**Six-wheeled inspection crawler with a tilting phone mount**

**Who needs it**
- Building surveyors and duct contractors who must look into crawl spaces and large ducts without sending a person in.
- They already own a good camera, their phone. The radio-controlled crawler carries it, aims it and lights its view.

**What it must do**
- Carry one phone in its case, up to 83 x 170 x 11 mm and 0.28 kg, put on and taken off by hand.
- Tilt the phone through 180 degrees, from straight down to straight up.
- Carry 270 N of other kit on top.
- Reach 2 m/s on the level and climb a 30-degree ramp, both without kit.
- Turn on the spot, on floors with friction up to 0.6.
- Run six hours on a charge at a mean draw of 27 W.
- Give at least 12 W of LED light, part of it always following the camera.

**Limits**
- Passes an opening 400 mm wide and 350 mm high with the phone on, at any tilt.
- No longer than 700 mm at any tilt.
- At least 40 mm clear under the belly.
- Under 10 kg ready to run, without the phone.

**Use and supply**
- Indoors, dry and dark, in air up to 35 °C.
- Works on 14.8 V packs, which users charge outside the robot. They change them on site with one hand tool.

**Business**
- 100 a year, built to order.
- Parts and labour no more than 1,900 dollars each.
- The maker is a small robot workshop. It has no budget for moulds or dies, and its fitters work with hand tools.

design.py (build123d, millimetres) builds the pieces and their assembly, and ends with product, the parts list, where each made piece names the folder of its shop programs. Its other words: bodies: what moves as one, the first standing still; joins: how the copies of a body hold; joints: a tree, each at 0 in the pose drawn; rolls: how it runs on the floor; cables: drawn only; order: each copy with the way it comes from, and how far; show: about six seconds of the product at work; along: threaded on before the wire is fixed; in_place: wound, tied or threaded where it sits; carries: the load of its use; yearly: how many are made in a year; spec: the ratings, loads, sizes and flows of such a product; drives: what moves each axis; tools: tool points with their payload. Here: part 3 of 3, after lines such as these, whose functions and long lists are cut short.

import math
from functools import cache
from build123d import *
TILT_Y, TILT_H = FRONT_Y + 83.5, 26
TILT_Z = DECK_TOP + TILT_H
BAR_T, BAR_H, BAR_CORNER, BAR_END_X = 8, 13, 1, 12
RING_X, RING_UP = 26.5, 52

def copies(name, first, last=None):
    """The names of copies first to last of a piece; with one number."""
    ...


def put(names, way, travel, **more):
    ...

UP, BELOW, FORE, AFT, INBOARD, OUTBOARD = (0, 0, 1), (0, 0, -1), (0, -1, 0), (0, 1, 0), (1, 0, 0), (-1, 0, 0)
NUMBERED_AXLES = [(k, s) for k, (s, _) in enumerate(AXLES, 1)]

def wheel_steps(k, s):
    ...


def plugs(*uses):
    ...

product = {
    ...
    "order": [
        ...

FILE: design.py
        {"group": "deck", "steps": [
            {"put": ["Deck-1"]}, put("Grommet-1", UP, 10), put("Parking label-1", UP, 10), put(["Receiver-1", *copies("Pack pad", 2)], BELOW, 10),
            put(copies("Antenna", 2), UP, 15), put(copies("Antenna nut, thread lock", 2), BELOW, 10),
            {"group": "servo block", "steps": [
                {"put": ["Servo frame-1"]},
                {"group": "hub", "steps": [
                    {"put": ["Tilt hub-1"]}, *[put([f"{name} bearing outer ring-1", f"{name} bearing inner ring-1"], OUTBOARD, 20) for name in ("Tilt", "Tail")]]},
                put("@hub", INBOARD, 22),
                # The spline centres the servo on the hub before its lugs are screwed down.
                put(["Servo-1", "Servo spline-1"], OUTBOARD, 40), put(copies("Servo screw, thread lock", 4), OUTBOARD, 40)]},
            # The ring's cable is laid in the duct before the frame is screwed down.
            put("@servo block", UP, 10), put(copies("Frame screw, thread lock", 4), BELOW, 15),
            {"put": ["Cable stop-1"], "in_place": "tied"},
            put("Servo housing-1", UP, 55), put(copies("Housing screw, nylon patch", 4), UP, 15),
            put("Tilt arm-1", INBOARD, 10), put(copies("Flange screw, thread lock", 4), INBOARD, 45),
            {"group": "phone plate", "steps": [
                {"put": ["Magnet carrier-1"]}, put(["Carrier insert-1", *copies("Clamp insert", 6)], FORE, 10),
                put(copies("Magnet", 4), AFT, 10), put(copies("Magnet screw, nylon patch", 4), FORE, 12),
                put("Phone plate-1", FORE, 10), put("Centre disc-1", FORE, 10), put("Carrier screw, nylon patch-1", FORE, 12),
                put("Ring light-1", FORE, 10), put("Plate facing-1", FORE, 10),
                put("Cable clamp-1", FORE, 10), put(copies("Clamp screw, nylon patch", 6), FORE, 14)]},
            put("@phone plate", FORE, 30), put(copies("Arm screw, thread lock", 2), FORE, 15)]},
        put("@deck", UP, 20), put(copies("Deck screw, nylon patch", 16), UP, 15),
        *[step for k, s in NUMBERED_AXLES for step in wheel_steps(k, s)],
        put(copies("Battery pack", 2), BELOW, 60), put(plugs("Bay", "Bay balance"), AFT, 10),
        put("Battery hatch-1", BELOW, 10), put(copies("Hatch screw, nylon patch", 4), BELOW, 15),
        {"group": "phone", "steps": [{"put": ["Phone-1"]}, put("Phone target-1", FORE, 5)]},
        put("@phone", AFT, 30),
    ],
    "show": [
        {"light": True, "seconds": 0.4},
        {"move": {"roll": 350}, "seconds": 1.6},
        {"move": {"tilt": 90}, "seconds": 1.2},
        {"move": {"tilt": -60}, "seconds": 1.4},
        {"move": {"tilt": 0, "roll": 0}, "seconds": 1.6},
    ],
    "carries": [{"on": ["Deck-1"], "newtons": 270}],
    "tools": [{"on": "Phone plate-1", "at": [RING_X, TILT_Y - BAR_T / 2, TILT_Z + RING_UP + 15], "payload_kg": 0.28}],
    "spec": {"grams": 8780, "volts": 14.8, "watts": 27, "run_hours": 6, "use": "vehicle, indoor"},
}
